Hello,

We build service robots for hospitals and sell them through medical-equipment dealers. Wards now ask for a delivery robot with four open trays that also drives to a child's bed for the hourly concussion checks. We expect to sell 2,000 a year. It is a mid-priced product, so cost matters, but it must look clean and solid.

Each tray carries 10 kg and takes a box of 400 x 300 mm, 160 mm high. Nurses load from both sides. The robot passes 700 mm gaps, turns round within 1.1 m, stays under 1.6 m high and weighs at most 80 kg empty. It finds its own way at up to 0.8 m/s on dry indoor floors, over 5 degree ramps and 5 mm sills. It runs 8 hours and recharges within 6. Our dock touches the robot's back 103 and 134 mm above the floor and gives 3 A.

The examination screen is a 15-inch medical panel computer: 360 x 268 x 26 mm, 2.4 kg, VESA 75 with M4 threads. Above it sits a 29 mm square camera with a C-mount lens, and a lamp. Staff tilt the screen by hand, from within 5 degrees of upright to 18 degrees down toward the patient, and it must stay put when a child taps it. The 11.6-inch touch screen of the plain delivery version stays aboard, so that a dealer can convert a robot back.

A red button must stop it within half a metre, even if the software has hung. The outside is wiped with disinfectant daily, and a spilt drink must not reach the electronics. A dealer's technician should reach the circuit boards without taking the trays out.

We are a sheet-metal and assembly shop. We cannot lacquer covers, so they must arrive with their final surface, and our people assemble with hand tools.

Kind regards

# The design

**What the floor asks of the wheels**

I budget 66 kg for the empty robot, so with 40 kg aboard it weighs 106 kg, or 1,040 N. On a 5 degree ramp that pulls back with 91 N, and rolling resistance adds about 16 N. The drive must give 107 N continuously.

The 1.1 m turning circle settles where the wheels go. The tilted examination screen reaches about 440 mm ahead of the middle. With two driven wheels on the middle line, steered by their speed difference, the farthest corner sweeps a circle of about 0.92 m. Driven wheels at the rear, 180 mm back, would need about 1.26 m. So the drive axle sits in the middle, with a castor at each corner.

A geared motor beside each wheel would be some 150 mm long. Only 250 mm lie between the wheel arms, and the battery and boards want that space. I use outer-rotor hub motors in 165 mm wheels. At 5 N m rated, two give 2 x 5 / 0.0825 = 121 N, enough for the ramp. 560 degrees a second gives 0.8 m/s.

With six wheels on a rigid plate, any hollow would lift the drive wheels. Each therefore hangs on a swing arm that lets it rise about 9 mm and drop 8. The spring gives 9 N/mm x 16 mm = 144 N. At levers of 98 and 110 mm that is 128 N at the wheel, and the unit's own weight brings it to about 165 N. The two springs must not lift the empty robot off its castors, which limits them. Loaded, only 330 of 1,040 N stands on driven rubber. The arm's pivot is 50 mm above the floor and 110 mm ahead of the axle, so a newton of braking takes only 50/110 = 0.45 N off the wheel. Reversing up the ramp needs a friction of 107 / (330 - 48) = 0.38, which is fine on a dry floor and doubtful on a wet one.

A 5 mm sill is the harder case. If front and rear share the castors' 710 N evenly, the two front ones need 355 x 0.58 = 206 N to climb it from standstill. The head's weight puts more on the front: the 32 N push that tips the empty robot (see the end) means only about 32 x 1.25 / 0.36 = 110 N on its rear castors, so loaded the front pair carries some 410 N and needs 240 N. With rolling resistance that is more than the motors' peak of 242 N.

**Four trays between two uprights**

Loading from both sides rules out a cabinet. A single column would leave the trays cantilevered: 10 kg at each far edge makes 4 x 100 N x 0.4 m = 160 N m on one post, and the trays would nod at every sill. I put an upright at the front and one at the rear, so each tray is held at both ends. Two beams under the trays join them into a U.

Trays at a 206 mm pitch leave about 187 mm clear. A 270 mm pitch would be roomier but would take the head past 1.6 m. The uprights are 3 mm S355 channels. A 100 N shove at 1.25 m gives 85 N m at the front one's lowest windows, where the section modulus is about 1,700 mm³: 50 MPa.

Inside each moulded tray is a welded frame of 20 x 10 x 1 mm tube. With 10 kg on its outer tube, each leg sees 50 N x 115 mm / 180 mm³ = 32 MPa. Bent uprights never stand exactly the same distance apart, so each frame is 2 mm shorter than its gap and is shimmed at the rear. That needs only a hex key and a choice of shims.

**A screen that leans over a bed**

The panel computer's 2.4 kg hangs 72 mm ahead of its tilt axis. With camera and brackets the moment is about 2.3 N m. A motor would add cost and a pinch hazard for a movement that staff make by hand. A friction hinge does it: disc springs clamp two washers with 0.9 kN, and 2 x 0.3 x 900 N x 11 mm gives about 6 N m. It takes some 39 N at the top edge to push the screen back, so taps don't move it. Steel stops end the travel 4 and 21 degrees below upright.

The 11.6-inch screen stays in its housing behind the adapter and is kept dark. That carries a screen for nothing on most robots, which is the price of converting them back.

**Making it without a lacquer shop**

The chassis, decks, uprights and brackets are laser-cut and mostly bent, which suits the shop and needs no dedicated tools at 2,000 a year. The covers are double-curved and must arrive finished. Thermoformed covers would need trimming and separate fixings, so I take injection-moulded PC-ABS, mostly 3 mm thick. The glossy uprights' skins are gated on the hidden face, and their screw bosses are short and thin so that they don't print through. Wheel hubs and their covers are die-cast, with the bearing seats turned afterwards. The swing arms are milled from flat bar, and the tyres are moulded rubber.

Motors, bearings, castors, dampers, battery, computers, cameras and scanner are bought.

**Spills, cables and the way in**

A sheet-steel deck closes the base over the boards. The covers above it have raised collars round posts and cable duct, a foam gasket under their seam and drain notches in front. The scanner looks out through the slot between base and upper body, and two depth cameras look through an infrared-clear window.

Each motor's 7 mm lead leaves through its hollow axle. The main loom climbs a duct and the front upright. Spring contacts feed the tray lights, so a tray comes out without unplugging anything.

Assembly runs upward: running gear on the base plate, deck, uprights, skins, head, liners, trays. The board carrier, battery and base shells come last. For service, two side screws free both shells. Once two thumb screws and the eight plugs along its rear edge are out, the carrier slides out to the rear with its other leads in service loops.

The stop button has two channels. On the level the drives brake at 1 m/s², which takes 0.8² / 2 = 0.32 m. After 1.3 s a capacitor-timed circuit drops the relays, whatever the software does. If the software has hung and doesn't brake, the robot runs on until then, and 0.8 m/s x 1.3 s is already over a metre.

**Against the brief**

- **Trays:** 10 kg each and the box size are met, with loading from both sides. The box has 386 mm between the end flanges for its 300, 480 between the kerbs for its 400 and 187 in height for its 160.
- **Size:** met. It is 500 mm wide, which leaves 100 mm a side in a 700 mm gap, turns in 0.92 m and is 1.43 m high at the highest tilt.
- **Mass:** 66 kg by budget; to be weighed.
- **Speed and ramp:** speed is met on dry floors, and the motors are strong enough to climb. But with castors 163 mm ahead and 196 mm behind, the drive wheels must drop 0.087 x 163 x 196 / 359 = 7.8 mm of their 8 at the ramp's foot, so climbing isn't shown until the arms have more travel. Braking on the way down is to be tested. The 5 mm sill is missed from standstill until the front castors are larger or carry less; with a run-up it is to be tested.
- **Running time:** 0.9 x 576 Wh / 64 W = 8.1 h, with little in hand; to be tested. Holding open the wheel brakes that it still needs will take more than the 0.8 W to spare, so the battery must grow with them, and by what it loses in ageing.
- **Charging:** not met yet. Awake at the dock the robot would draw 60 W / 48 V = 1.25 A of the 3 A, and charging would take about 7 h, so the controller must keep the computers asleep there until the battery is full, which isn't in the model yet. Lights and boards then take 18 W / 48 V = 0.4 A, and charging takes 12 Ah / 2.6 A = 4.6 h; the sleeping computers could add 30 W before it took 6 h. The larger battery may have 6 h x 2.6 A = 15.6 Ah at most, less what they draw. The contacts are at the dock's heights.
- **Stop:** 0.32 m with working drives, met on the level. Fully loaded down a 5 degree ramp, the same braking would need a friction of (106 + 91 - 16) / (330 - 82) = 0.73. The controller, which in the model has only the 1 m/s² stop, must therefore slow the robot to 0.4 m/s before each ramp down on its map, and brake at 0.4 m/s² there. That takes 0.4² / (2 x 0.4) = 0.2 m and a friction of (42 + 91 - 16) / (330 - 53) = 0.42, which is to be tested. Once the relays drop it creeps on, so on a ramp the stop is missed until the wheels have brakes. With hung software, missed; the braking needs its own hardware, started by the button itself, because dropping the relays sooner would lift the rear castors.
- **Screen and camera:** mountings (VESA 75, M4), tilt (4 to 21 degrees for the 5 to 18 asked) and holding (6 N m against 2.3) are met.
- **Conversion:** partly met. The screen is aboard, but it still needs a bezel.
- **Spills and disinfectant:** to be tested. The 1 mm gap round the scanner's head opens into the base and must be sealed first, and the wards have to name their disinfectants, as some crack PC-ABS.
- **Access to boards, finished covers, hand assembly:** met, provided that welding (tray frames, screen hinge) and pressing (from clinch nuts to wheel bearings) are done beforehand.
- **Volume:** the processes suit 2,000 a year. **Price:** not costed; moulds and bought parts have to be quoted before release.

These weak spots can't stay. There is no holding brake, so it parks on the level only. Without power its shorted motors let it creep down a 5 degree ramp at an estimated 0.14 m/s empty and 0.22 m/s loaded. Each drive wheel needs a spring-applied brake that closes at standstill and when power fails, and that opens by hand so that a dead robot can be pushed away. At the 80 kg allowed, plus 40 kg aboard, the ramp pulls with 103 N and asks 103 x 0.0825 / 2 = 4.2 N m of each, so I want 5 N m, and the hubs, which are full, must grow outward to hold it. The head is heavy and high: I estimate that the empty robot's rear castors lift at 1.6 m/s² of braking or a 32 N push at the head, and a power failure brakes harder than the controller does. On a 5 degree descent the slope alone counts for 0.86 m/s², so a stop at 1 m/s² would lift them there too; 0.4 m/s² would make it 1.26 and leave them down. The front castors must move forward on a longer base that still turns within 1.1 m, and the swing arms need more travel to match, or the drive wheels would hang at the foot of a ramp. How far has to be worked out for all these stops and for someone leaning on the head. The front bumper's 6 mm of travel covers a stop from 0.1 m/s only, so the sensors slow the robot first, but a watchdog circuit must brake it if they or the software hang. The battery comes out downward, with the robot raised, which calls for a stand that holds both.

**Still able to tip, roll off and run on**

None of these changes is in the model that follows, and it can't be released until all of them are made.

design.py (build123d, millimetres) builds the pieces and their assembly, and ends with product, the parts list, where each made piece names the folder of its shop programs. Its other words: bodies: what moves as one, the first standing still; joins: how the copies of a body hold; joints: a tree, each at 0 in the pose drawn; holds_by: the pair that keeps a setting, or hand, or load; stops: copies that meet at the end of a range; loops: pins that close a linkage; rolls: how it runs on the floor; springs: their two ends; cables: drawn only; order: each copy with the way it comes from, and how far; show: about six seconds of the product at work; along: threaded on before the wire is fixed; carries: the load of its use; yearly: how many are made in a year; spec: the ratings, loads, sizes and flows of such a product; drives: what moves each axis; tools: tool points with their payload. Part 1 of 5:

FILE: design.py
"""Ward assistance robot: a four-tray serving body on two hub motors, with a medical head. +x is forward, x = 0 is the drive axle."""
import math
from bisect import bisect
from functools import cache
from itertools import accumulate

from build123d import *


# ---- Plan: a square with crowned ends and sides
BASE, TUB = (258, 250), (256, 246)  # half length, half width
END_R, SIDE_R, CORNER_R = 1100, 1600, 84
REAR, FRONT = -1, 1
WALL, GAP = 3, 0.3  # mouldings: wall, half a seam

# ---- Base covers; rows are (inset from the plan, height)
BASE_SEAM = 4
SKIRT = [(0, 30), (1.2, 76), (4.5, 82.2)]
SHELL, SHELL_WALL, SHELL_LIP = [(5, 83.3), (9, 187), (13, 194)], 3.5, 33
COVER, COVER_FLOOR = [(14, 194.2), (32, 212)], [(42, 206), (38, 212)]  # the shells' lips slide in under the covers
DRAIN_Y, DRAIN_WIDE = 125, 12  # notches in the front cover's rim
COLLAR_T, COLLAR_HIGH, SEAM_RIB_T, GASKET, GASKET_SQUEEZE = 2, 2.5, 2, (12, 430, 8), 2.5  # keep spilt liquid on the covers
INLAY_DEEP, GLUE = 1.5, 0.1
INLAY = [(-260, 172), (88, 172), (101, 154), (32, 152), (12, 142), (-168, 142), (-202, 155), (-260, 155)]
BAND_HALF, BAND_Z = 209, (155, 172)
BAND_LEDGE, BAND_BACK_X = 1.5, -217  # the band fills a window in the shell, and is bonded on the ledge round it
WINDOW_EDGE = [(48, 195), (30, 190), (12, 172), (-8, 154), (-19, 147), (-40, 129), (-62, 122)]  # along the corner, height
WINDOW_LAP, WINDOW_LAP_TOP = 4, 180
BAR_Z, BAR_LONG, BAR_HIGH, BAR_PROUD, BAR_SCREW_Y = (103, 134), 84, 6, 8, 16
BAR_TAP, BAR_DRILL, BAR_POST, BAR_POST_HOLE, LUG_T = 7, 8, 8, 6, 0.8  # a brass post takes the current through the wall
SIDE_SCREW_X, SIDE_SCREW_Z = 30, (60, 162)
TAB_ROOT, TAB_MARGIN = 4, 8  # of the rear shell, behind the front one
JACK_X, JACK_Z, JACK_HOLE, JACK_WAY_Y = -112, 57, 8.2, 212  # charging socket in the left skirt
RELEASE_X, RELEASE_LONG, RELEASE_WAY = -84, 32, (-83, 220)  # the push release beside it
SKIRT_LUGS = {REAR: [(-100, 225), (-230, 126)], FRONT: [(206, 206), (234, 50)]}
COVER_SCREWS = [(50, 175), (165, 120)]

# ---- U-frame; a rail is (x on the upright, half width there, corner radius, half width at the tub seam, height there)
TUB_ROWS, TUB_SEAM = [(16, 251), (0, 273)], 145
FLARE_TOP, FLARE_POWER, SIDE_SLANT = 460, 2.9, 5
CREASE = {REAR: (251, 98, 96, 239.5, 295), FRONT: (247, 140.3, 92, 239.5, 295)}
PARTING = {REAR: (229, 116, 82, 227, 307), FRONT: (215, 141.5, 72, 227, 307)}
EDGE = {REAR: (212, 112, 55, 210, 314), FRONT: (200, 128, 50, 210, 314)}
REAR_SHOULDER, REAR_CROWN_Y, REAR_TOP = 1035, 35, {"crease": 1112, "parting": 1119, "edge": 1115}
LINER_SEAM, HEAD_SEAM, LINER_LAND, FLOOR_DRAFT = 365, 1040, 1.5, 0.7
LINER_SCREW_Y, LINER_SCREW_Z = {REAR: 80, FRONT: 117}, (1023, 1053)
HATCH, HATCH_Z = (56, 30), 948
LIMITER_D, LIMITER_BORE, LIMITER_PROUD = 11, 6.6, 1  # steel sleeves that take the tray screws' clamping force through the liners, and float 1.3 each way round them
LEDGE_Y, LEDGE_LONG, LEDGE_DEEP, LEDGE_T = 60, 36, 9, 2.2  # a tray lies on these until it is screwed on

# ---- Head; a layer is (x on the upright, level across the slope, height of the overhang, x of its tip, knee radius, brow radius)
SLOPE_ANGLE, HEAD_LEAN, HEAD_TAPER = 33, 2, 1
SLOPE = Plane((230, 0, 1180), x_dir=(0, 1, 0), z_dir=(math.cos(math.radians(SLOPE_ANGLE)), 0, math.sin(math.radians(SLOPE_ANGLE))))
HEAD_EDGE, HEAD_PARTING = (200, -74, 1204, 49, 60, 36), (215, -61, 1217, 43, 66, 42)
HEAD_CREASE, HEAD_CROWN = (247, -36, 1235, 52, 60, 34), (256, -27, 1243, 0, 69, 43)
TIP_START, TIP_HALF = 108, 42
OVERHANG_SCREWS, OVERHANG_SINK = [(x, sy * y) for x, y in ((58, 42), (103, 117)) for sy in (-1, 1)], 6.5
GRILLE_D, GRILLE_HOLE, GRILLE_PITCH = 64, 3, 8
STOP_X, STOP_HOLE, SKY_X, SKY_HOLE = 113, 16.2, 76, 16
HOUSING, HOUSING_DEEP, HEAD_BLEND = (298, 194, 40), 22, 3
PEDESTAL, PEDESTAL_FOOT, PEDESTAL_DEEP = (252, 156, 24), (228, 128, 18), 26.7
HOUSING_SCREWS = [(0, 87), *[(sx * 122, sy * 83) for sx in (-1, 1) for sy in (-1, 1)]]
ADAPTER_X, ADAPTER_FRONT, ADAPTER_Z, ADAPTER_BAND = 312, (266, 177, 34), 1204.5, 9
TILT_AT, TILT_RANGE, NECK_R, NECK_HALF = (295, 0, 1150), (-15, 2), 131, 100
TABLET_LEAN, TABLET_SIZE, TABLET_THICK, TABLET_RIBS = 19, (360, 268, 30), 26, 14
TABLET = Plane((355, 0, 1215), x_dir=(0, 1, 0), z_dir=(math.cos(math.radians(TABLET_LEAN)), 0, -math.sin(math.radians(TABLET_LEAN))))
VESA = 75  # VESA 75, M4
SHELF_V, SHELF_T, CAMERA_SIDE, CAMERA_BACK, HOOD_HALF = 140, 3, 29, -58, 17.5
HOOD = [(140, -62), (171, -61.5), (198, -23), (197, -4), (202, 9.5), (170, 10), (171, -28), (140, -28.5)]  # up the tablet, out of it

# ---- Trays
TRAY_PLAY, SHIM, TRAY_SLOT = 2, (164, 14, 2), 6  # a frame is so much shorter than its gap, and is shimmed at the rear; its holes are slotted upright
TRAY_X, TRAY_Z, TRAY_PITCH, TRAYS = (EDGE[FRONT][0] - EDGE[REAR][0] + TRAY_PLAY) / 2, 341, 206, 4
TRAY, TRAY_R, TRAY_THICK, PAD_THICK = (409, 490), 92, 14, 2
TRAY_Z_ALL = [TRAY_Z + k * TRAY_PITCH for k in range(TRAYS)]
LIGHT = [(100, 0), (100, 7), (76, 14)]
KERB = [(108, 13), (106, 16), (78, 20.5)]
FLANGE, FLANGE_FACE = [(138, 12), (100, 41), (86, 44)], 193
FLANGE_SHOULDER_R, FLANGE_EDGE_R = 25, 2
TRAY_SCREW_Y, TRAY_SCREW_Z = (-72, 0, 72), 32
UNDER_T, TRAY_RIBS = 1, (-120, -40, 40, 120)
TRAY_TUBE, TRAY_TUBE_WALL, TRAY_RAIL_Y, VENT_D = (20, 10, 1.5), 1, 60, 3  # the welded frame inside a tray
HOOP_Y, HOOP_R, HOOP_END, END_PLATE, END_PLATE_T = 205, 110, 40, (180, 37, 5), 3
FRAME_REACH = (EDGE[REAR][0] + EDGE[FRONT][0] - TRAY_PLAY) / 2 - LIMITER_PROUD - END_PLATE_T
HOOP_X = FRAME_REACH - TRAY_TUBE[0] / 2
CONTACT_Y, CONTACT_Z, CONTACT_D, CONTACT_HOLE, CONTACT_PITCH, TERMINAL_D = -112, 15.5, 10, 12, 3.2, 7  # feeds a tray's lights
UNDER_SCREWS = [(sx * x, sy * y) for x, y in ((160, 45), (80, 190)) for sx in (-1, 1) for sy in (-1, 1)]
STRIP, STRIP_Y = (180, 9), 226

PLATE_Z, PLATE_T, PLATE_INSET = 100, 6, 12
DECK_Z, DECK_T, DECK_INSET = 188, 3, 17
UPPER_Z, UPPER_INSET, UPPER_LIP_Y, PANEL_SCREW = 256, 18, 222, (80, 282)
PLATE_TOP, DECK_TOP, UPPER_TOP = PLATE_Z + PLATE_T, DECK_Z + DECK_T, UPPER_Z + DECK_T
POST, POSTS = 20, [(x, sy * 162) for x in (-184, 146) for sy in (-1, 1)]
POST_WALL, POST_FOOT, POST_HEAD = 2, (6, 18, 22), (8, 22, 27)  # thread, tapped, drilled
DUCT_X, DUCT_D, DUCT_SPIGOT, DUCT_BORE = 140, 42, 38, 33
STRAP_Y, STRAP_T, STRAP_WIDE, STRAP_SCREW_Y = 235, 4, 36, 208
LIDAR_X, LIDAR_SIDE, LIDAR_HEAD, SENSOR_Z = 212, 50, 44, 156
DEPTH_AT, DEPTH_TURN, DEPTH_TILT, DEPTH_SIZE = (210, 92, 125), 27, 15, (25, 90, 25)  # each sees from 14 degrees down to 44 up
DEPTH_SEAT, DEPTH_FOOT, DEPTH_SCREWS = (14, 60), 14, [(-26, -18), (-26, 18)]
FRAME_T, FRAME_GAP = 3, 8
UPRIGHT = {REAR: (92, 24, 1040), FRONT: (130, 32, 1066)}  # half width, depth, top
SKIN_SCREW_Y, SKIN_SCREW_Z = {REAR: 55, FRONT: 100}, (335, 660, 935)
SKIN_SPACER, SKIN_STUD, SKIN_HOLE = {REAR: 20, FRONT: 30}, (2.9, 6), 4.2  # spacers keep the skins' bosses short and thin, so that they leave no sink in the gloss
SPRUE_Z, SPRUE_D, SPRUE_STUB, STUB_DRILL = 640, 5, 0.5, 10  # a skin is gated from behind, and its sprue is drilled down to a stub
STUB_POINT = STUB_DRILL / 2 / math.tan(math.radians(59))
FLOOR_POSTS, FLOOR_CUP_Z = [(sx * 95, sy * 150) for sx in (-1, 1) for sy in (-1, 1)], 304
HEAD_FRAME_N, HEAD_FRAME_T, HEAD_FRAME_Z = -66, 4, 1212
BROW_SCREWS = [(x, sy * 45) for x in (76, 106) for sy in (-1, 1)]
STUDS, HEAD_WAYS = [(sx * 62, sy * 36) for sx in (-1, 1) for sy in (-1, 1)], [(-92, 0), (92, 0)]
COUPLER, COUPLER_Y, COUPLER_S, COUPLER_TAB = (17, 34, 16), 112, -40, 20  # the head's two plug pairs, on tabs behind the head liner
SCREEN_PLATE, SCREEN_PLATE_N, SCREEN_PLATE_T, PLATE_SCREWS = (168, 156, 6), 5, 5, [(sx * 74, sy * 52) for sx in (-1, 1) for sy in (-1, 1)]
FOOT_LONG, FOOT_SCREW_X, FOOT_SCREW_Y = 45, 27, {REAR: (24, 70), FRONT: (42, 108)}
BEAM_Z, BEAM_TOP, BEAM_KNEE_R, BEAM_CLEAR, BEAM_SCREW_Z = (260, 307), 372, 25, 5, (283, 360)  # the beams that join the uprights into one U
LAP_SCREWS = [(sy * 75, z) for z in (1015, 1052) for sy in (-1, 1)]
LOOM_X, LOOM_Z, LOOM_CLIP_Z = 220, 286, [z + 48 for z in TRAY_Z_ALL[:-1]]
SPEAKER_SCREW_Y, SKY_SCREW_Y, SCREEN, SCREEN_N = 39, 9, (262, 148), 14
EAR_Y, EAR_R, FRICTION_T, HINGE_S, HINGE_T, HINGE_BEND_R = 51, 15, 3, (-93, -75), 5, 8
TILT_HOLE, TILT_TUBE, TILT_TUBE_WALL, TILT_TUBE_LONG, DISC_HIGH, FORK_PLAY = 6.3, 12, 2, 2 * (EAR_Y - HINGE_T) - 0.2, 3.2, 0.1
TILT_STOPS = ((24, 14), (-7, -14))  # the flat that ends each way of the tilt: from, to, up the tablet from the axis
HINGE_SCREWS, DISPLAY_SCREWS = [(y, sum(HINGE_S) / 2) for y in (-34, 0, 34)], [(-38, 0), (38, 0)]
HINGE_DOWELS, DOWEL_D = [(y, sum(HINGE_S) / 2) for y in (-17, 17)], 4

WHEEL_D, WHEEL_WIDE, WHEEL_Y, TREAD_NOTCHES = 165, 46, 180, 42
AXLE_Z, AXLE_D, AXLE_FLAT, AXLE_BORE, STATOR_BORE = WHEEL_D / 2, 16, 6.5, 8, 18
HUB_BEARING_Z, END_PLAY = 9, 0.25  # the hub's bearing stands clear of the axle's shoulder, so that the cover's screws don't load the balls
AXLE_STEPS = [(AXLE_D - 0.02, -57, -29.1), (17, -29.1, -15), (22, -15, -3), (STATOR_BORE + 0.03, -3, HUB_BEARING_Z - END_PLAY), (15, HUB_BEARING_Z - END_PLAY, 18)]  # diameter, from, to; ISO 15 bearings 6003 and 6002
STATOR_FLAT, LEAD_SLOT, SLOT_FLOOR, MOTOR_LEAD, JACKET_END = 8, (6, -14, -3), 1, 7, -22
RING_SEAT, RING_Z, ENCODER_GAP = (44, 52), (-16, -11), 0.7  # the encoder ring's bore and rim, on a pilot of the hub cover
READ_HEAD, READ_FOOT, READ_POCKET, READ_SCREW_Y = (7, 12, 16.8), (7, 26, 2.5), 0.8, 9.5
READ_X = RING_SEAT[1] / 2 + ENCODER_GAP + READ_HEAD[0] / 2
HUB_D, HUB_BORE, HUB_Z, HUB_WALL, COVER_PCD, CAST_STOCK = 140, 128, (-19, 23), 4, 134, 1.1
ARM_Y, ARM_WIDE, ARM_TOP, ARM_TAIL, ARM_RANGE = 138, 25.8, 134, -64, (-4.2, 5)
PIVOT, PIVOT_BOSS, SLEEVE_D, SLEEVE_LONG, BUSH_D = (110, 50), 13, 12, 28, 14  # low, so that braking takes little load off the wheel
CAP, CAP_T, SOLE_HALF, CAP_SCREW_X, BUFFER_X = (54, 25), 8, 24, 15, -50
INNER, OUTER = -1, 1
CHEEK_T, CHEEK_END_R, CHEEK_WIDE, CHEEK_SCREWS = 4, 12, 36, [(-9, 19), (9, 19)]
MOUNT_WIDE, MOUNT_FEET = 64, [(-22, 19), (22, 19)]  # the damper's bracket
DAMPER_Y, DAMPER_TOP, DAMPER_LOW, EYE_WIDE, EYE_BORE = 104, (110, 152), (14, 124), 10, 10
DAMPER_LONG = math.dist(DAMPER_TOP, DAMPER_LOW)
SPRING_OUTER, SPRING_WIRE, SPRING_COILS, SPRING_FREE, SPRING_FITTED, SPRING_FROM = 30, 3.2, 6, 74, 58, 20  # 165 N on each drive wheel, which leaves the rear castors down
CASTORS, CASTOR_D, CASTOR_TRAIL, CASTOR_HOLES = [(x, sy * y) for x, y in ((-176, 168), (183, 158)) for sy in (-1, 1)], 75, 20, 48

# ---- Battery and electronics
BATTERY, BATTERY_X, BATTERY_Z = (260, 150, 52), -92, 45  # low and to the rear, against the weight of the head
BOX_T, BOX_Z, BOX_HALF, BOX_WALLS, BOX_SCREWS = 2, 40, 77, (-218, -22), [(x, sy * 91) for x in (-200, -40) for sy in (-1, 1)]
CARRIER, CARRIER_T = [(-226, 118), (-202, 118), (-128, 98), (-110, 80), (130, 80)], 2
THUMB_SCREWS, KEEPERS, KEEPER_D = [(-214, -108), (-214, 108)], [(122, -70), (122, 70)], 5.5
BOARD_Z, BOARD_T, FOAM_T = PLATE_TOP + 10, 1.6, 4
POWER_BOARD, POWER_AT, POWER_HOLES = (96, 190), (-178, 0, BOARD_Z), [(sx * 43, y) for sx in (-1, 1) for y in (-90, -30, 30, 90)]
POWER_PLUGS = {"battery": (-40, -14), "bars": (-27, 87), "socket": (-29, 73), "right drive": (39, -76), "left drive": (39, -56), "converter": (39, -42), "resistor": (36, -16),
               "switch": (-41, 2), "band": (-41, 15), "trays": (-41, 44), "bumper": (-41, 57), "stop": (-41, 73), "right control": (41, 12), "left control": (41, 48), "host": (41, 72)}
DRIVER_BOARD, DRIVER_X = (68, 150), (-88, -16)
DRIVER_HOLES = [(-29, -70), (29, -70), (29, -28), (-29, 18), (-29, 70), (29, 70)]
DRIVER_PLUGS = {"supply": (-10, 66), "motor": (-8, -68), "release": (12, -68), "sensors": (27, -50), "control": (28, 48)}
COMPUTER, COMPUTER_X, COMPUTER_Z, COMPUTER_SCREWS = (96, 96, 36), 73, PLATE_TOP + 6, [(sx * 36, sy * 53) for sx in (-1, 1) for sy in (-1, 1)]
RESISTOR, RESISTOR_AT, RESISTOR_HOLES = (49, 16, 16), (-100, -118), [(-20, -11), (20, 11)]
CONVERTER, CONVERTER_X, CONVERTER_SCREW_Y = (38, 84, 28), 160, 49
SHELF_X, SHELF_HALF, SHELF_SCREWS = (184, 232), 28, [(x, sy * 39) for x in (194, 220) for sy in (-1, 1)]
SWITCH_AT, SWITCH_Z, SWITCH_LEG, SWITCH_SCREW_X, PANEL_HOLE = (108, -221), 42, -19, (126, 136), 16.2
BUSHING_D, BUMPER_WAY_X, SCREEN_LEAD, DECK_LOOM = 9, 212, (0, 48), (20, -82)  # cable ways
HOLDER_AT, HOLDER_HIGH, LOOP_X, LOOP_Y = (-55, 93), 26, -70, (-20, 23)  # where the service loops of the motors and of the computer are held
CLINCH_HOLE = {4: 5.4, 6: 8.7}
PILOT = {2.9: 2.3, 3.5: 2.8}  # holes for thread-forming screws
TAP_DRILL = {3: 2.5, 4: 3.3, 5: 4.2, 6: 5, 8: 6.8}
CLEAR = {2.9: 3.4, 3: 3.4, 3.5: 4, 4: 4.5, 5: 5.5, 6: 6.6, 8: 9}


# ======== Sculpted bodies ========
MIN, MID, MAX = Align.MIN, Align.CENTER, Align.MAX
UP, DOWN = (MID, MID, MIN), (MID, MID, MAX)


def tan(degrees):
    return math.tan(math.radians(degrees))


def polar(r, degrees):
    return r * math.cos(math.radians(degrees)), r * math.sin(math.radians(degrees))


def both(points):
    """The points and their mirror images across y = 0."""
    return [(x, sy * y) for x, y in points for sy in (-1, 1)]


def four(points):
    return both([(sx * x, y) for x, y in points for sx in (-1, 1)])


def toward(at, way):
    return Plane(at, z_dir=way)


def block(x=(-600, 600), y=(-600, 600), z=(-100, 1600)):
    x, y, z = sorted(x), sorted(y), sorted(z)
    return Solid.make_box(x[1] - x[0], y[1] - y[0], z[1] - z[0], Plane((x[0], y[0], z[0])))


def prism(points, way):
    return Solid.extrude(Face(Wire.make_polygon(points)), way)


def peg(plane, d, long, draft=0.5):
    """A drafted round boss or core pin: d across at the plane, growing along its normal."""
    return Solid.make_cone(d / 2, d / 2 + long * tan(draft), long, plane) if draft else Solid.make_cylinder(d / 2, long, plane)


def rounded(size, plane, grow=0):
    """A rectangle (width, height, corner radius) on a plane, as a wire."""
    w, h, r = size[0] / 2 + grow, size[1] / 2 + grow, size[2] + grow
    corners = [[plane.from_local_coords(Vector(sx * (w - r), sy * (h - r)) + Vector(polar(r, 90 * k + a))) for a in (0, 45, 90)] for k, (sx, sy) in enumerate(((1, 1), (-1, 1), (-1, -1), (1, -1)))]
    return Wire([e for a, b in zip(corners, corners[1:] + corners[:1]) for e in (Edge.make_three_point_arc(*a), Edge.make_line(a[2], b[0]))])


@cache
def corner_centre(size):
    x, y = size[0] - CORNER_R, size[1] - CORNER_R
    for _ in range(30):
        x = size[0] - END_R + math.sqrt((END_R - CORNER_R) ** 2 - y * y)
        y = size[1] - SIDE_R + math.sqrt((SIDE_R - CORNER_R) ** 2 - x * x)
    return x, y


def plan(inset, z=0, size=BASE):
    """The crowned square, eight tangent arcs."""
    c = Vector(corner_centre(size))
    e, s = (c - Vector(size[0] - END_R, 0)).normalized(), (c - Vector(0, size[1] - SIDE_R)).normalized()
    a, m, b = (c + way * (CORNER_R - inset) for way in (e, (e + s).normalized(), s))
    quarter = [(size[0] - inset, 0), (a.X, a.Y), (m.X, m.Y), (b.X, b.Y)]
    half = quarter + [(0, size[1] - inset)] + [(-x, y) for x, y in quarter[:0:-1]]
    ring = [(x, y, z) for x, y in half] + [(-x, -y, z) for x, y in half]
    return Wire([Edge.make_three_point_arc(ring[k - 1], ring[k], ring[k + 1]) for k in range(0, 16, 2)])


def barrel(rows, size=BASE):
    return Solid.make_loft([plan(inset, z, size) for inset, z in rows], ruled=True)


def inset_at(rows, z):
    (a, z0), (b, z1) = rows[:2]
    return a + (b - a) * (z - z0) / (z1 - z0)


def side_y(inset, x, size=BASE):
    return size[1] - SIDE_R + math.sqrt((SIDE_R - inset) ** 2 - x * x)


def end_x(inset, y, size=BASE):
    return size[0] - END_R + math.sqrt((END_R - inset) ** 2 - y * y)


def lined(rows, wall, top=None):
    """The room inside a base cover: open below, closed under its top face."""
    (a, z0), (b, z1), (c, z2) = rows
    return barrel([(inset_at(rows, z0 - 2) + wall, z0 - 2), (b + wall, z1 - 0.3 * wall), (c + 0.65 * wall, z2 - (top or wall))])


def base_half(end):
    return block(x=(BASE_SEAM + end * GAP, end * 600))


def swept(rails):
    """A solid that is symmetric about y = 0, ruled from rail to rail. A rail is a list of runs: two points a line, three an arc, more a spline."""
    def edge(run):
        return Edge.make_line(*run) if len(run) == 2 else Edge.make_three_point_arc(*run) if len(run) == 3 else Edge.make_spline(run, parameters=list(range(len(run))))

    def flip(p):
        return Vector(p.X, -p.Y, p.Z)

    def between(a, b):
        normal = (a[-1] - a[0]).cross(b[0] - a[0]).normalized()
        if all(abs(normal.dot(p - a[0])) < 1e-8 for p in a + b):
            return Face(Wire([edge(a), Edge.make_line(a[-1], b[-1]), edge(b), Edge.make_line(b[0], a[0])]))
        return Face.make_surface_from_curves(edge(a), edge(b))

    ring = rails + [[[flip(p) for p in run] for run in rail] for rail in rails[::-1]]
    faces = [between(a, b) for one, two in zip(ring, ring[1:] + ring[:1]) for a, b in zip(one, two)]
    faces += [Face(Wire.make_polygon([a[k][k], b[k][k], flip(b[k][k]), flip(a[k][k])])) for k in (0, -1) for a, b in zip(rails, rails[1:])]
    return Solid(Shell(faces)).fix()


def carried(a, b, factor):
    """The rail that lies factor times as far from a as b does."""
    return [[p + (q - p) * factor for p, q in zip(one, two)] for one, two in zip(a, b)]


def flare(end, rail):
    """From the foot of an upright, round the corner of the tub, to the tub seam."""
    x_up, half, r, y_end, z_low = rail
    arc = polar(r, 90 - SIDE_SLANT)
    tail = (x_up - r + arc[0] - TUB_SEAM) / math.cos(math.radians(SIDE_SLANT))
    straight = y_end - tail * math.sin(math.radians(SIDE_SLANT)) - arc[1] - half
    sweep = r * math.radians(90 - SIDE_SLANT)

    def point(turn):
        s = (straight + sweep + tail) * (1 - abs(math.cos(turn)) ** (2 / FLARE_POWER))
        bent, beyond = min(max(s - straight, 0), sweep) / r, polar(max(s - straight - sweep, 0), SIDE_SLANT)
        return Vector(end * (x_up - r + r * math.cos(bent) - beyond[0]), half + min(s, straight) + r * math.sin(bent) + beyond[1], FLARE_TOP - (FLARE_TOP - z_low) * math.sin(turn) ** (2 / FLARE_POWER))

    fine = [point(k * math.pi / 800) for k in range(400)] + [Vector(end * TUB_SEAM, y_end, z_low)]
    run = [0, *accumulate((b - a).length for a, b in zip(fine, fine[1:]))]
    spots = [(bisect(run, s := run[-1] * k / 14) - 1, s) for k in range(1, 14)]
    return [fine[0], *(fine[i] + (fine[i + 1] - fine[i]) * ((s - run[i]) / (run[i + 1] - run[i])) for i, s in spots), fine[-1]]


def upright_rail(end, rail, top):
    """Down the edge of an upright and round into the tub; the rear one starts with its rounded shoulder."""
    foot, (x, half) = flare(end, rail), rail[:2]
    if end == FRONT:
        return [[Vector(x, half, HEAD_SEAM - GAP), foot[0]], foot]
    shoulder = [Vector(-x, REAR_CROWN_Y + (half - REAR_CROWN_Y) * math.sin(k * math.pi / 16), REAR_SHOULDER + (top - REAR_SHOULDER) * math.cos(k * math.pi / 16)) for k in range(9)]
    return [shoulder, [shoulder[-1], foot[0]], foot]


def moved(rail, dx=0, dhalf=0, dy=0, dz=0):
    return rail[0] + dx, rail[1] + dhalf, rail[2], rail[3] + dy, rail[4] + dz


def tub_barrel(wall):
    (a, z0), (b, z1) = TUB_ROWS
    low = z0 - (2 if wall else 0)
    return barrel([(inset_at(TUB_ROWS, low) + 1.25 * wall, low), (b + wall, z1 + 0.34 * wall), (b + wall, 1200)], TUB)


@cache
def skin_body(end, wall=0):
    """The white skin of an upright with its end of the tub, solid; with a wall, the room inside it."""
    side = wall * (1.25 if end == REAR else 1)
    crease = upright_rail(end, moved(CREASE[end], dhalf=-side, dz=-1.38 * wall), REAR_TOP["crease"] - 1.05 * wall)
    parting = upright_rail(end, moved(PARTING[end], dhalf=-side, dz=-1.38 * wall), REAR_TOP["parting"] - 1.05 * wall)
    inner = carried(parting, crease, -0.6) if wall else parting
    outer = carried(parting, crease, 1.7)
    wide = [[Vector(end * TUB_SEAM + (p.X - end * TUB_SEAM) * 1.05, 300, p.Z - 5 * (p.Z < FLARE_TOP - 1)) for p in run] for run in outer]
    far = [[Vector(end * 400, 300, p.Z) for p in (run[0], run[-1])] for run in wide[:-1]] + [[Vector(end * 400, 300, FLARE_TOP), Vector(end * TUB_SEAM, 300, -200)]]
    return tub_barrel(wall) & swept([inner, outer, wide, far])


def liner_rail(rails, top):
    rear, front = upright_rail(REAR, rails[REAR], top), upright_rail(FRONT, rails[FRONT], top)
    a, b = rear[-1][-1], front[-1][-1]
    return rear + [[a, Vector(0, a.Y + TUB_SEAM * tan(SIDE_SLANT / 2), a.Z), b]] + [run[::-1] for run in front[::-1]]


@cache
def liner_body(wall=0, draft=0):
    """The black liner from the rear shoulder to the head seam, solid; with a wall, the room behind it. With draft its faces lean outward."""
    def rail(rails, name, dx, dhalf, dy, dz):
        lean, low = tan(draft) * (name == "edge"), rails[REAR][4] + dz
        runs = liner_rail({end: moved(rails[end], dx, dhalf, dy, dz) for end in rails}, REAR_TOP[name] + dhalf)
        return [[p + Vector(math.copysign(lean * (min(p.Z, FLARE_TOP) - low), p.X), 0) for p in run] for run in runs]

    if wall:
        return swept([rail(EDGE, "edge", wall, -0.6 * wall, -0.3 * wall, -wall), rail(PARTING, "parting", 1.5, -0.9 * wall, -1.3 * wall, -1.5)])
    return swept([rail(EDGE, "edge", 0, 0, 0, 0), rail(PARTING, "parting", -GAP - LINER_LAND, -0.2, -0.2, GAP + LINER_LAND), rail(PARTING, "parting", -GAP, 0, 0, GAP)])


def panel_body(wall=0):
    """The side of the tub between its seams."""
    parting = side_y(0, TUB_SEAM, TUB) - PARTING[REAR][3]
    (a, z0), (b, z1), z2, z3, past = *TUB_ROWS, CREASE[REAR][4], PARTING[REAR][4], 2 if wall else 0
    return barrel([(inset_at(TUB_ROWS, z0 - past) + 1.25 * wall, z0 - past), (wall, z1 + 0.34 * wall), (wall, z2 - 0.4 * wall), (parting + past + 1.4 * wall, z3 + past)], TUB)


def head_line(layer, start=HEAD_SEAM + GAP):
    """Up the upright, round the knee, up the slope and round the brow, as runs in y = 0."""
    x_up, level, z_top, _, knee_r, brow_r = layer
    on, along, up = SLOPE.from_local_coords((0, 0, level)), SLOPE.y_dir, Vector(-tan(HEAD_LEAN), 0, 1)
    foot = Vector(x_up, 0, HEAD_SEAM)
    knee, brow = foot + up * ((on - foot).dot(SLOPE.z_dir) / up.dot(SLOPE.z_dir)), on + along * ((z_top - on.Z) / along.Z)

    def bend(corner, a, b, r):
        turn = math.radians(a.get_angle(b))
        return [corner - a * r * math.tan(turn / 2), corner + (b - a).normalized() * r * (1 / math.cos(turn / 2) - 1), corner + b * r * math.tan(turn / 2)]

    one, two = bend(knee, up.normalized(), along, knee_r), bend(brow, along, Vector(-1, 0, 0), brow_r)
    return [[foot + up * (start - HEAD_SEAM), one[0]], one, [one[2], two[0]], two]


def head_rail(layer, half):
    runs = [[Vector(p.X, half - (p.Z - HEAD_SEAM) * tan(HEAD_TAPER), p.Z) for p in run] for run in head_line(layer)]
    last = runs[-1][-1]
    tip = [Vector(TIP_START - (TIP_START - layer[3]) * math.sin(k * math.pi / 16), TIP_HALF + (last.Y - TIP_HALF) * math.cos(k * math.pi / 16), last.Z) for k in range(9)]
    return runs + [[last, tip[0]], tip]


def deeper(layer, by, tip=0):
    return layer[0] + by, layer[1] + by, layer[2] + by, layer[3] + tip, layer[4] + by, layer[5] + by


@cache
def head_body(wall=0):
    """The white skin of the slope and overhang, solid; with a wall, the room under it."""
    runs = head_line(deeper(HEAD_CROWN, -wall), HEAD_SEAM - 20)
    path = Wire([Edge.make_line(*r) if len(r) == 2 else Edge.make_three_point_arc(*r) for r in runs + [[runs[-1][-1], Vector(-20, 0, runs[-1][-1].Z)]]])
    across = Plane(runs[0][0], x_dir=(0, 1, 0), z_dir=runs[0][1] - runs[0][0])
    sag = END_R - math.sqrt(END_R ** 2 - 150 ** 2)
    a, m, b, c, d = (across.from_local_coords(p) for p in ((-150, sag), (0, 0), (150, sag), (150, 40), (-150, 40)))
    crown = Solid.sweep(Face(Wire([Edge.make_three_point_arc(a, m, b), Edge.make_line(b, c), Edge.make_line(c, d), Edge.make_line(d, a)])), path)
    inside = head_line(deeper(HEAD_CROWN, -wall - 25), HEAD_SEAM - 20)
    core = [Edge.make_line(*r) if len(r) == 2 else Edge.make_three_point_arc(*r) for r in inside]
    corners = [inside[-1][-1], Vector(-20, 0, inside[-1][-1].Z), Vector(-20, 0, inside[0][0].Z), inside[0][0]]
    crown += Solid.extrude(Face(Wire(core + [Edge.make_line(p, q) for p, q in zip(corners, corners[1:])])).moved(Pos(0, -149, 0)), (0, 298, 0))
    parting = head_rail(deeper(HEAD_PARTING, 0, 1.1 * wall), PARTING[FRONT][1] - wall)
    crease = head_rail(deeper(HEAD_CREASE, 0, 1.1 * wall), CREASE[FRONT][1] - wall)
    return crown & swept([carried(parting, crease, -0.1) if wall else parting, carried(parting, crease, 1.6)])


@cache
def head_liner_body(wall=0):
    edge, parting = EDGE[FRONT][1], PARTING[FRONT][1]
    if wall:
        return swept([head_rail(deeper(HEAD_EDGE, wall, 0.7 * wall), edge - 0.45 * wall), head_rail(deeper(HEAD_PARTING, 1.5, wall), parting - 0.9 * wall)])
    return swept([head_rail(HEAD_EDGE, edge), head_rail(deeper(HEAD_PARTING, -GAP - LINER_LAND, 0.3), parting - 0.08), head_rail(deeper(HEAD_PARTING, -GAP), parting)])


def housing_body(wall=0):
    flare_out = HOUSING_DEEP * tan(3)
    body = Solid.make_loft([rounded(PEDESTAL_FOOT, Plane.XY.offset(wall - PEDESTAL_DEEP), -0.7 * wall), rounded(PEDESTAL, Plane.XY.offset(wall), -0.7 * wall)], ruled=True) + \
        Solid.make_loft([rounded(HOUSING, Plane.XY.offset(wall), -wall), rounded(HOUSING, Plane.XY.offset(HOUSING_DEEP + 2 * bool(wall)), flare_out - wall)], ruled=True)
    return body if wall else body.fillet(HEAD_BLEND, body.edges().filter_by_position(Axis.Z, -0.1, 0.1))


def adapter_body(wall=0):
    """The wedge that turns the leaning screen housing upright."""
    def front(back):
        return Plane((ADAPTER_X - back, 0, ADAPTER_Z), x_dir=(0, 1, 0), z_dir=(1, 0, 0))

    rim = rounded(HOUSING, SLOPE.offset(HOUSING_DEEP - 0.5 * bool(wall)), 2.5 - wall)
    waist = rounded((288, 184, 34), Plane((280.5, 0, 1200.5), x_dir=(0, 1, 0), z_dir=(1, 0, tan(SLOPE_ANGLE / 2))), -wall)
    if wall:
        return Solid.make_loft([rim, waist, rounded(ADAPTER_FRONT, front(wall), -wall / 2)])
    return Solid.make_loft([rim, waist, rounded(ADAPTER_FRONT, front(0))])


def tray_body(wall=0):
    """The tray with its two end flanges, solid; with a wall, the room under it."""
    low, top = -2 if wall else 0, TRAY_THICK - wall if wall else TRAY_THICK + PAD_THICK
    slab = Solid.make_loft([rounded((*TRAY, TRAY_R), Plane.XY.offset(z), -wall - z * tan(1)) for z in (low, top)], ruled=True)
    rows = [(FLANGE[0][0] - 1.7 * wall, FLANGE[0][1] - 2 * bool(wall)), (FLANGE[1][0] - 0.4 * wall, FLANGE[1][1] - wall), (FLANGE[2][0], FLANGE[2][1] - wall)]
    for end in (REAR, FRONT):
        hood = prism([(end * 180, y, z) for y, z in rows + [(-y, z) for y, z in rows[::-1]]], (end * 40, 0, 0))
        face, back = FLANGE_FACE + wall, TRAY[0] / 2 - wall
        hood &= prism([(end * x, -200, z) for x, z in ((face, 0), (face + 50 * tan(1), 50), (back - 50 * tan(1), 50), (back, 0))], (0, 400, 0))
        if not wall:
            hood = hood.fillet(FLANGE_SHOULDER_R, [e for e in hood.edges().filter_by(Axis.X) if e.center().Z > top])
            hood = hood.fillet(FLANGE_EDGE_R, [e for e in hood.edges() if e.center().Z > top and abs(e.center().X) < face + 1])
        slab += hood
    return slab


# ======== Features; each acts on the piece being built ========
def cut(*solids):
    add(list(solids), mode=Mode.SUBTRACT)


def keep(solid):
    add(solid, mode=Mode.INTERSECT)


def bore(planes, d, deep):
    """Plain holes that start at each plane and run along its normal."""
    cut(*[peg(plane, d, deep, 0) for plane in planes])


def bosses(planes, screw, long, within, short_of, cored=None):
    """Cored bosses for thread-forming screws, from their seats to the wall behind them."""
    add([peg(plane, 1.9 * screw, long) & within for plane in planes])
    cut(*[peg(plane, PILOT[screw], cored or long, -0.5) & short_of for plane in planes])


def cup_solids(plane, screw, deep, floor):
    """A recess for a screw head, from a face inward: its outside, its hollow and its hole."""
    head = 2.1 * screw + 0.4
    mouth, seat = plane.offset(-1), plane.offset(deep - floor)
    return (Solid.make_cone(head / 2 + 1.8 + deep * tan(1), head / 2 + 1.8, deep - 1, plane.offset(1)),
            Solid.make_cone(head / 2 + deep * tan(1), head / 2, deep - floor + 1, mouth), peg(seat.offset(-1), CLEAR[screw], floor + 2, 0))


def cups(planes, screw, deep, floor=2.5):
    solids = [cup_solids(plane, screw, deep, floor) for plane in planes]
    add([s[0] for s in solids])
    cut(*[s[1] for s in solids])
    cut(*[s[2] for s in solids])


def rib(x, y, z, thick=1.8):
    """An upright rib across Y at x, drafted toward its lower edge."""
    root = thick / 2
    tip = root - (z[1] - z[0]) * tan(0.5)
    return prism([(x - tip, y[0], z[0]), (x + tip, y[0], z[0]), (x + root, y[0], z[1]), (x - root, y[0], z[1])], (0, y[1] - y[0], 0))


def strap_ribs(rows, z_screw, z_top):
    """Two ribs a side that bear on the side strap."""
    add([rib(SIDE_SCREW_X + dx, (sy * STRAP_Y, sy * 260), (z_screw - 9, z_top)) & barrel([(i + 1.6, z) for i, z in rows]) for dx in (-2.7, 2.7) for sy in (-1, 1)])


def side_seat(rows, z, sunk):
    """Where the head of a side screw bears."""
    return round(side_y(inset_at(rows, z), SIDE_SCREW_X) - sunk, 1)


def side_holes(rows, z, sunk):
    for sy in (-1, 1):
        seat = toward((SIDE_SCREW_X, sy * side_seat(rows, z, sunk), z), (0, sy, 0))
        cut(peg(seat, 8.6, 5, 2), peg(seat.offset(-4), CLEAR[4], 5, 0))


# ======== Base covers ========
SKIRT_SUNK, SHELL_SUNK, SKIRT_LIP, BUMPER_LEAD, BUMPER_HALF = 1.2, 1.8, 9, (-12, 44), 185
BUMPER, BUMPER_RAMP = [(-6.5, 36), (-8, 44), (-6.1, 52)], 33


def make_skirt(end):
    top = SKIRT[-1][1]
    lugs = both(SKIRT_LUGS[end])
    with BuildPart() as skirt:
        add(barrel(SKIRT))
        cut(lined(SKIRT, WALL))
        with BuildSketch(Plane.XY.offset(top - WALL - 1)):
            add(Face(plan(SKIRT_LIP)))
            for x, y in lugs:
                with Locations(Location((x, y), math.degrees(math.atan2(y, x)))):
                    Circle(9, mode=Mode.SUBTRACT)
                    Rectangle(40, 18, align=(MIN, MID), mode=Mode.SUBTRACT)
        extrude(amount=WALL + 2, mode=Mode.SUBTRACT)
        keep(base_half(end))
        seats = [toward((x, y, PLATE_Z), (0, 0, -1)) for x, y in lugs]
        bosses(seats, 3.5, PLATE_Z - top + 1, block(), block(z=(top - 0.5, 200)))
        if end == FRONT:
            strap_ribs(SKIRT, SIDE_SCREW_Z[0], top - 0.5)
            side_holes(SKIRT, SIDE_SCREW_Z[0], SKIRT_SUNK)
            bore([toward((245, *BUMPER_LEAD), (1, 0, 0))], 6, 20)  # the bumper's lead
    return skirt.part


def skirt_plane(x):
    """On the left face of the rear skirt, looking out."""
    y, lean = side_y(inset_at(SKIRT, JACK_Z), x), inset_at(SKIRT, 1) - inset_at(SKIRT, 0)
    return toward((x, y, JACK_Z), Vector(x, y - BASE[1] + SIDE_R, 0).normalized() + Vector(0, 0, lean))


JACK, RELEASE = skirt_plane(JACK_X), skirt_plane(RELEASE_X)
SKIRT_HOLES = [(JACK, JACK_HOLE), (RELEASE, PANEL_HOLE)]


def make_rear_skirt():
    with BuildPart() as skirt:
        add(make_skirt(REAR))
        for plane, d in SKIRT_HOLES:
            bore([plane.offset(1).reverse()], d, WALL + 3)
    return skirt.part


def make_front_skirt():
    return make_skirt(FRONT)


def inlay_zone(shrink=0):
    outline = Wire.make_polygon([(x, -300, z) for x, z in INLAY])
    outline = outline.fillet_2d(3, [v for v in outline.vertices() if v.X > -250])
    return Solid.extrude(Face(outline.offset_2d(-shrink) if shrink else outline), (0, 600, 0))


def shell_layer(deep):
    """The outermost layer of the white shell, and the air round it."""
    return block(z=(120, 180)) - barrel([(i + deep, z) for i, z in SHELL])


def window_zone(shrink=0):
    """The sensor window: across the front, rising at both corners."""
    corner = Plane((*corner_centre(BASE), 0), x_dir=(-1, 1, 0), z_dir=(1, 1, 0)).offset(-90)
    edge = [corner.from_local_coords((u - shrink, z + shrink)) for u, z in WINDOW_EDGE]
    rest = [edge[-1], *(corner.from_local_coords(p) for p in ((-260, WINDOW_EDGE[-1][1] + shrink), (-260, 200), (WINDOW_EDGE[0][0] - shrink, 200))), edge[0]]
    left = Solid.extrude(Face(Wire([Edge.make_spline(edge), *(Edge.make_line(a, b) for a, b in zip(rest, rest[1:]))])), corner.z_dir * 200) & block(y=(0, 600))
    return left + left.mirror(Plane.XZ)


def shell_ring():
    return barrel(SHELL) - lined(SHELL, SHELL_WALL, WALL) - barrel([(SHELL_LIP, 180), (SHELL_LIP, 200)])


def bar_seat(z):
    return -round(end_x(inset_at(SHELL, z), 0) - 1.5, 1)


def window_lap(play=0):
    """The inner half of the wall along the window's edge, on which the window is bonded"""
    return (lined(SHELL, (SHELL_WALL + GLUE) / 2 - play) & block((100, 300), z=(0, WINDOW_LAP_TOP + 3 * play))) - window_zone(WINDOW_LAP + 3 * play)


def tab_zone(sy, x, top):
    """All that lies outside the drafted face with which a tab bears on its side strap."""
    low, high = SIDE_SCREW_Z[1] - TAB_MARGIN, SIDE_SCREW_Z[1] + TAB_MARGIN
    return prism([(x[0], sy * y, z) for y, z in ((STRAP_Y + (high - low) * tan(0.6), low), (300, low), (300, top), (STRAP_Y + (high - top) * tan(0.6), top))], (x[1] - x[0], 0, 0))


def seam_tabs():
    """They reach behind the front shell, so that the two side screws hold both shells"""
    edge, high = BASE_SEAM - GAP, SIDE_SCREW_Z[1] + TAB_MARGIN
    add([tab_zone(sy, (edge - TAB_ROOT, edge), DECK_TOP + 1) & lined(SHELL, SHELL_WALL - 1, WALL - 1) for sy in (-1, 1)])
    add([tab_zone(sy, (edge, SIDE_SCREW_X + TAB_MARGIN), high) & lined(SHELL, SHELL_WALL + GLUE) for sy in (-1, 1)])
    bore([toward((SIDE_SCREW_X, sy * (STRAP_Y - 1), SIDE_SCREW_Z[1]), (0, sy, 0)) for sy in (-1, 1)], CLEAR[4], 6)


def band_window(shrink=0):
    return block((-300, BAND_BACK_X - shrink), z=(BAND_Z[0] + BAND_LEDGE + shrink, BAND_Z[1] - BAND_LEDGE - shrink))


def make_shell(end):
    """Its lip slides in between the sensor deck and a cover."""
    with BuildPart() as shell:
        add(shell_ring())
        keep(base_half(end))
        cut(shell_layer(INLAY_DEEP) & inlay_zone())
        if end == FRONT:
            cut(window_zone() - window_lap())
            side_holes(SHELL, SIDE_SCREW_Z[1], SHELL_SUNK)
        else:
            seam_tabs()
            cut(band_window())
            for z in BAR_Z:
                cut(block((bar_seat(z), -270), (-BAR_LONG / 2 - 0.3, BAR_LONG / 2 + 0.3), (z - BAR_HIGH / 2 - 0.2, z + BAR_HIGH / 2 + 0.2)))
                bore([toward((-260, y, z), (1, 0, 0)) for y in (-BAR_SCREW_Y, BAR_SCREW_Y)], CLEAR[3], 20)
                bore([toward((-260, 0, z), (1, 0, 0))], BAR_POST_HOLE, 20)
    return shell.part


def make_rear_shell():
    return make_shell(REAR)


def make_front_shell():
    return make_shell(FRONT)


def depth_places():
    """On the base plate under each depth camera, turned outward."""
    return [Location((DEPTH_AT[0], sy * DEPTH_AT[1], PLATE_TOP), sy * DEPTH_TURN) for sy in (-1, 1)]


def depth_seat():
    """The middle of a depth camera's underside on its bracket; x is the way it looks."""
    return Plane(Pos(0, 0, DEPTH_AT[2] - PLATE_TOP) * Rot(0, -DEPTH_TILT, 0))


def depth_planes():
    return [Plane(place * depth_seat().location) for place in depth_places()]


def make_sensor_window():
    """A closed pane, black to the eye and clear to the depth cameras' infrared."""
    with BuildPart() as window:
        add(shell_ring())
        keep(window_zone(GAP))
        cut(window_lap(GLUE))
        cut(block((200, LIDAR_X + LIDAR_SIDE / 2 + 1.5), (-27, 27)))
    return window.part


def shell_insert(zone):
    return barrel(SHELL) & shell_layer(INLAY_DEEP - GLUE) & inlay_zone(0.15) & zone


def make_light_band():
    """Its back reaches through the shell to the tape, and spreads the light over the whole face."""
    with BuildPart() as band:
        add(shell_insert(block((-150, -300), (-BAND_HALF, BAND_HALF))))
        add((barrel([(i + 1, z) for i, z in SHELL]) & band_window(0.15)) - lined(SHELL, SHELL_WALL, WALL))
    return band.part


def make_inlay(end, side):
    with BuildPart() as inlay:
        add(shell_insert(base_half(end) & block(y=(BAND_HALF + 0.2, 300))))
        if end == FRONT:
            bore([toward((SIDE_SCREW_X, 230, SIDE_SCREW_Z[1]), (0, 1, 0))], 9, 20)
        if side < 0:
            mirror(about=Plane.XZ, mode=Mode.REPLACE)
    return inlay.part


def make_rear_left_inlay():
    return make_inlay(REAR, 1)


def make_rear_right_inlay():
    return make_inlay(REAR, -1)


def make_front_left_inlay():
    return make_inlay(FRONT, 1)


def make_front_right_inlay():
    return make_inlay(FRONT, -1)

def cover_body(wall=0):
    (a, z0), (b, z1) = COVER
    (c, z2), (d, _) = COVER_FLOOR
    low = z0 - 2 * bool(wall)
    body = barrel([(inset_at(COVER, low) + 1.4 * wall, low), (b + 0.4 * wall, z1 - wall)]) - barrel([(c - 0.5 * wall, z2 - wall), (inset_at(COVER_FLOOR, z1 + 1) - 0.5 * wall, z1 + 1 - wall)])
    drain = mirrored([(DRAIN_WIDE / 2 + 0.8 * wall, z2 - wall), (DRAIN_WIDE / 2 + 0.8 * wall + 2, z1 + 2)])
    return body - [prism([(195, sy * DRAIN_Y + y, z) for y, z in drain], (60, 0, 0)) for sy in (-1, 1)]


def cover_cups(end):
    return [toward((end * x, y, COVER_FLOOR[0][1]), (0, 0, -1)) for x, y in both(COVER_SCREWS)]


def seam_rib(end):
    """Runs under the seam's edge and presses into the gasket"""
    edge, low, high = BASE_SEAM + end * GAP, DECK_TOP + GASKET[2] - GASKET_SQUEEZE, COVER[1][1]
    return prism([(edge + end * x, -300, z) for x, z in ((0.6, low), (SEAM_RIB_T, low), (SEAM_RIB_T + 0.3, high), (0.3, high))], (0, 600, 0)) & cover_body(WALL / 2)


def make_cover(end):
    floor, post_hole, duct_hole, lidar_hole = COVER_FLOOR[0][1], POST + 1, DUCT_D + 1, LIDAR_HEAD + 2
    with BuildPart() as cover:
        add(cover_body())
        cut(cover_body(WALL))
        add(seam_rib(end))
        with BuildSketch(Plane.XY.offset(floor)):  # collars
            with Locations((LIDAR_X, 0)):
                Circle(lidar_hole / 2 + COLLAR_T + 0.3)
            add(Face(plan(COVER_FLOOR[1][0])), mode=Mode.INTERSECT)
            with Locations(*POSTS):
                RectangleRounded(post_hole + 2 * COLLAR_T, post_hole + 2 * COLLAR_T, 1 + COLLAR_T)
            with Locations((DUCT_X, 0)):
                Circle(duct_hole / 2 + COLLAR_T)
        extrude(amount=COLLAR_HIGH)
        keep(base_half(end))
        cups(cover_cups(end), 4, floor - DECK_TOP)
        with BuildSketch(Plane.XY.offset(DECK_TOP)):
            with Locations(*POSTS):
                RectangleRounded(post_hole, post_hole, 1)
            with Locations((DUCT_X, 0)):
                Circle(duct_hole / 2)
        extrude(amount=30, mode=Mode.SUBTRACT)
        cut(peg(Plane((LIDAR_X, 0, DECK_TOP)), lidar_hole, 30, 1))
    return cover.part


def make_rear_cover():
    return make_cover(REAR)


def make_front_cover():
    return make_cover(FRONT)


def make_seam_gasket():
    """Closed-cell foam on the sensor deck, under the seam of the covers"""
    with BuildPart() as gasket:
        with BuildSketch():
            RectangleRounded(*GASKET[:2], 2)
        extrude(amount=GASKET[2])
    return gasket.part


def make_charging_bar():
    with BuildPart() as bar:
        with BuildSketch():
            with BuildLine():
                edge = Polyline((3, BAR_LONG / 2), (0, BAR_LONG / 2), (0, -BAR_LONG / 2), (3, -BAR_LONG / 2))
                ThreePointArc(edge @ 1, (BAR_PROUD + 3, 0), edge @ 0)
            make_face()
        extrude(amount=BAR_HIGH)
        for y in (-BAR_SCREW_Y, 0, BAR_SCREW_Y):
            blind(toward((0, y, BAR_HIGH / 2), (1, 0, 0)), 3, BAR_TAP, BAR_DRILL)
    return bar.part


# ======== U-frame covers ========
def web_x(end):
    """The face of an upright's web that looks at the trays."""
    return EDGE[end][0] + FRAME_GAP


def skin_seats(end):
    return [toward((end * (web_x(end) + FRAME_T), sy * SKIN_SCREW_Y[end], z), (end, 0, 0)) for z in SKIN_SCREW_Z for sy in (-1, 1)]


def skin_gate(end):
    """On the hidden face, looking into the upright."""
    return toward((end * (TUB[0] - WALL), 0, SPRUE_Z), (-end, 0, 0))


def skin_sprue(end, long):
    return peg(skin_gate(end).offset(-1), SPRUE_D, long, -0.5)


def make_skin(end):
    with BuildPart() as skin:
        add(skin_body(end))
        cut(skin_body(end, WALL))
        bosses([seat.offset(SKIN_SPACER[end]) for seat in skin_seats(end)], SKIN_STUD[0], 20, tub_barrel(WALL / 2), tub_barrel(WALL - 0.6))
        add(skin_sprue(end, SPRUE_STUB + 3))
        cut(Solid.make_cone(0, STUB_DRILL / 2, STUB_POINT, skin_gate(end).offset(SPRUE_STUB)))
    return skin.part


def make_rear_skin():
    return make_skin(REAR)


def make_front_skin():
    return make_skin(FRONT)


def make_tub_panel():
    with BuildPart() as panel:
        add(panel_body())
        cut(panel_body(WALL))
        keep(block((GAP - TUB_SEAM, TUB_SEAM - GAP), (150, 300)))
        bosses([toward((sx * PANEL_SCREW[0], UPPER_LIP_Y, PANEL_SCREW[1]), (0, 1, 0)) for sx in (-1, 1)], 3.5, 30, tub_barrel(WALL / 2), tub_barrel(WALL - 0.3))
    return panel.part


def liner_plane(end, y, z):
    """On the face of an upright's liner, looking into it."""
    return toward((end * EDGE[end][0], y, z), (end, 0, 0))


def tray_screws():
    return [(y, z + TRAY_SCREW_Z) for z in TRAY_Z_ALL for y in TRAY_SCREW_Y]


def liner_screws(end):
    """A liner hangs from this one row, and is free to grow downward."""
    return [(sy * LINER_SCREW_Y[end], LINER_SCREW_Z[0]) for sy in (-1, 1)]


def ledge(end, y, z):
    """Under a tray's end, drafted away from its liner."""
    root, tip = (Plane((end * x, y, z - LEDGE_T / 2), x_dir=(0, 1, 0), z_dir=(1, 0, 0)) for x in (EDGE[end][0] + 1, EDGE[end][0] - LEDGE_DEEP))
    return Solid.make_loft([rounded((LEDGE_LONG, LEDGE_T, 0.8), root), rounded((LEDGE_LONG - 4, LEDGE_T - 0.2, 0.7), tip)], ruled=True)


def floor_ledge(end, y):
    """Under the lowest tray's end: a rib that rises from the floor liner."""
    def outline(z, grow):
        return rounded((2 * LEDGE_DEEP, LEDGE_T - 0.4, 0.8), Plane((end * EDGE[end][0], y, z)), grow)

    return Solid.make_loft([outline(EDGE[REAR][4] + 2, 0.3), outline(TRAY_Z, 0)], ruled=True) - liner_body(WALL / 2, FLOOR_DRAFT) & block((0, end * (EDGE[end][0] + WALL / 2)))


def liner_gate(end):
    """The tip of the sprue's stub, as far out as the ledges and hidden under the third tray"""
    return liner_plane(end, 0, TRAY_Z_ALL[2] - SPRUE_D + 2).offset(-LEDGE_DEEP)


def make_liner(end):
    with BuildPart() as liner:
        add(liner_body())
        cut(liner_body(WALL))
        keep(block((0, end * 300), z=(LINER_SEAM + GAP, 1200)))
        add([peg(liner_plane(end, y, z).offset(FRAME_GAP).reverse(), LIMITER_D + 3.6, FRAME_GAP - 1, 1) for y, z in tray_screws()])
        bore([liner_plane(end, y, z).offset(-1) for y, z in tray_screws()], LIMITER_D - 0.1, 12)
        cups([liner_plane(end, y, z) for y, z in liner_screws(end)], 4, FRAME_GAP)
        add([ledge(end, sy * LEDGE_Y, z) for z in TRAY_Z_ALL[1:] for sy in (-1, 1)])
        add(peg(liner_gate(end), SPRUE_D - 0.5, LEDGE_DEEP + 1, 1))
        if end == FRONT:
            bore([liner_plane(end, CONTACT_Y, z + CONTACT_Z).offset(-1) for z in TRAY_Z_ALL[1:]], CONTACT_HOLE, 6)  # tray contacts
            with BuildSketch(Plane.YZ.offset(EDGE[end][0] - 1)):
                with Locations((0, HATCH_Z)):
                    RectangleRounded(*HATCH, 5)
            extrude(amount=WALL + 2, mode=Mode.SUBTRACT)
    return liner.part


def make_rear_liner():
    return make_liner(REAR)


def make_front_liner():
    return make_liner(FRONT)


def floor_cups():
    return [toward((x, y, EDGE[REAR][4]), (0, 0, -1)) for x, y in FLOOR_POSTS]


def make_floor_liner():
    with BuildPart() as liner:
        add(liner_body(0, FLOOR_DRAFT))
        cut(liner_body(WALL, FLOOR_DRAFT))
        keep(block(z=(0, LINER_SEAM - GAP)))
        cups(floor_cups(), 4, EDGE[REAR][4] - FLOOR_CUP_Z)
        add([floor_ledge(end, sy * LEDGE_Y) for end in (REAR, FRONT) for sy in (-1, 1)])
        bore([liner_plane(FRONT, CONTACT_Y, TRAY_Z + CONTACT_Z).offset(-5)], CONTACT_HOLE, 12)  # contact of the lowest tray
    return liner.part


def make_hatch():
    with BuildPart() as hatch:
        with BuildSketch():
            RectangleRounded(HATCH[0] - 2, HATCH[1] - 2, 4)
        extrude(amount=2.5)
        cups([Plane.XY], 3, FRAME_GAP)
    return hatch.part
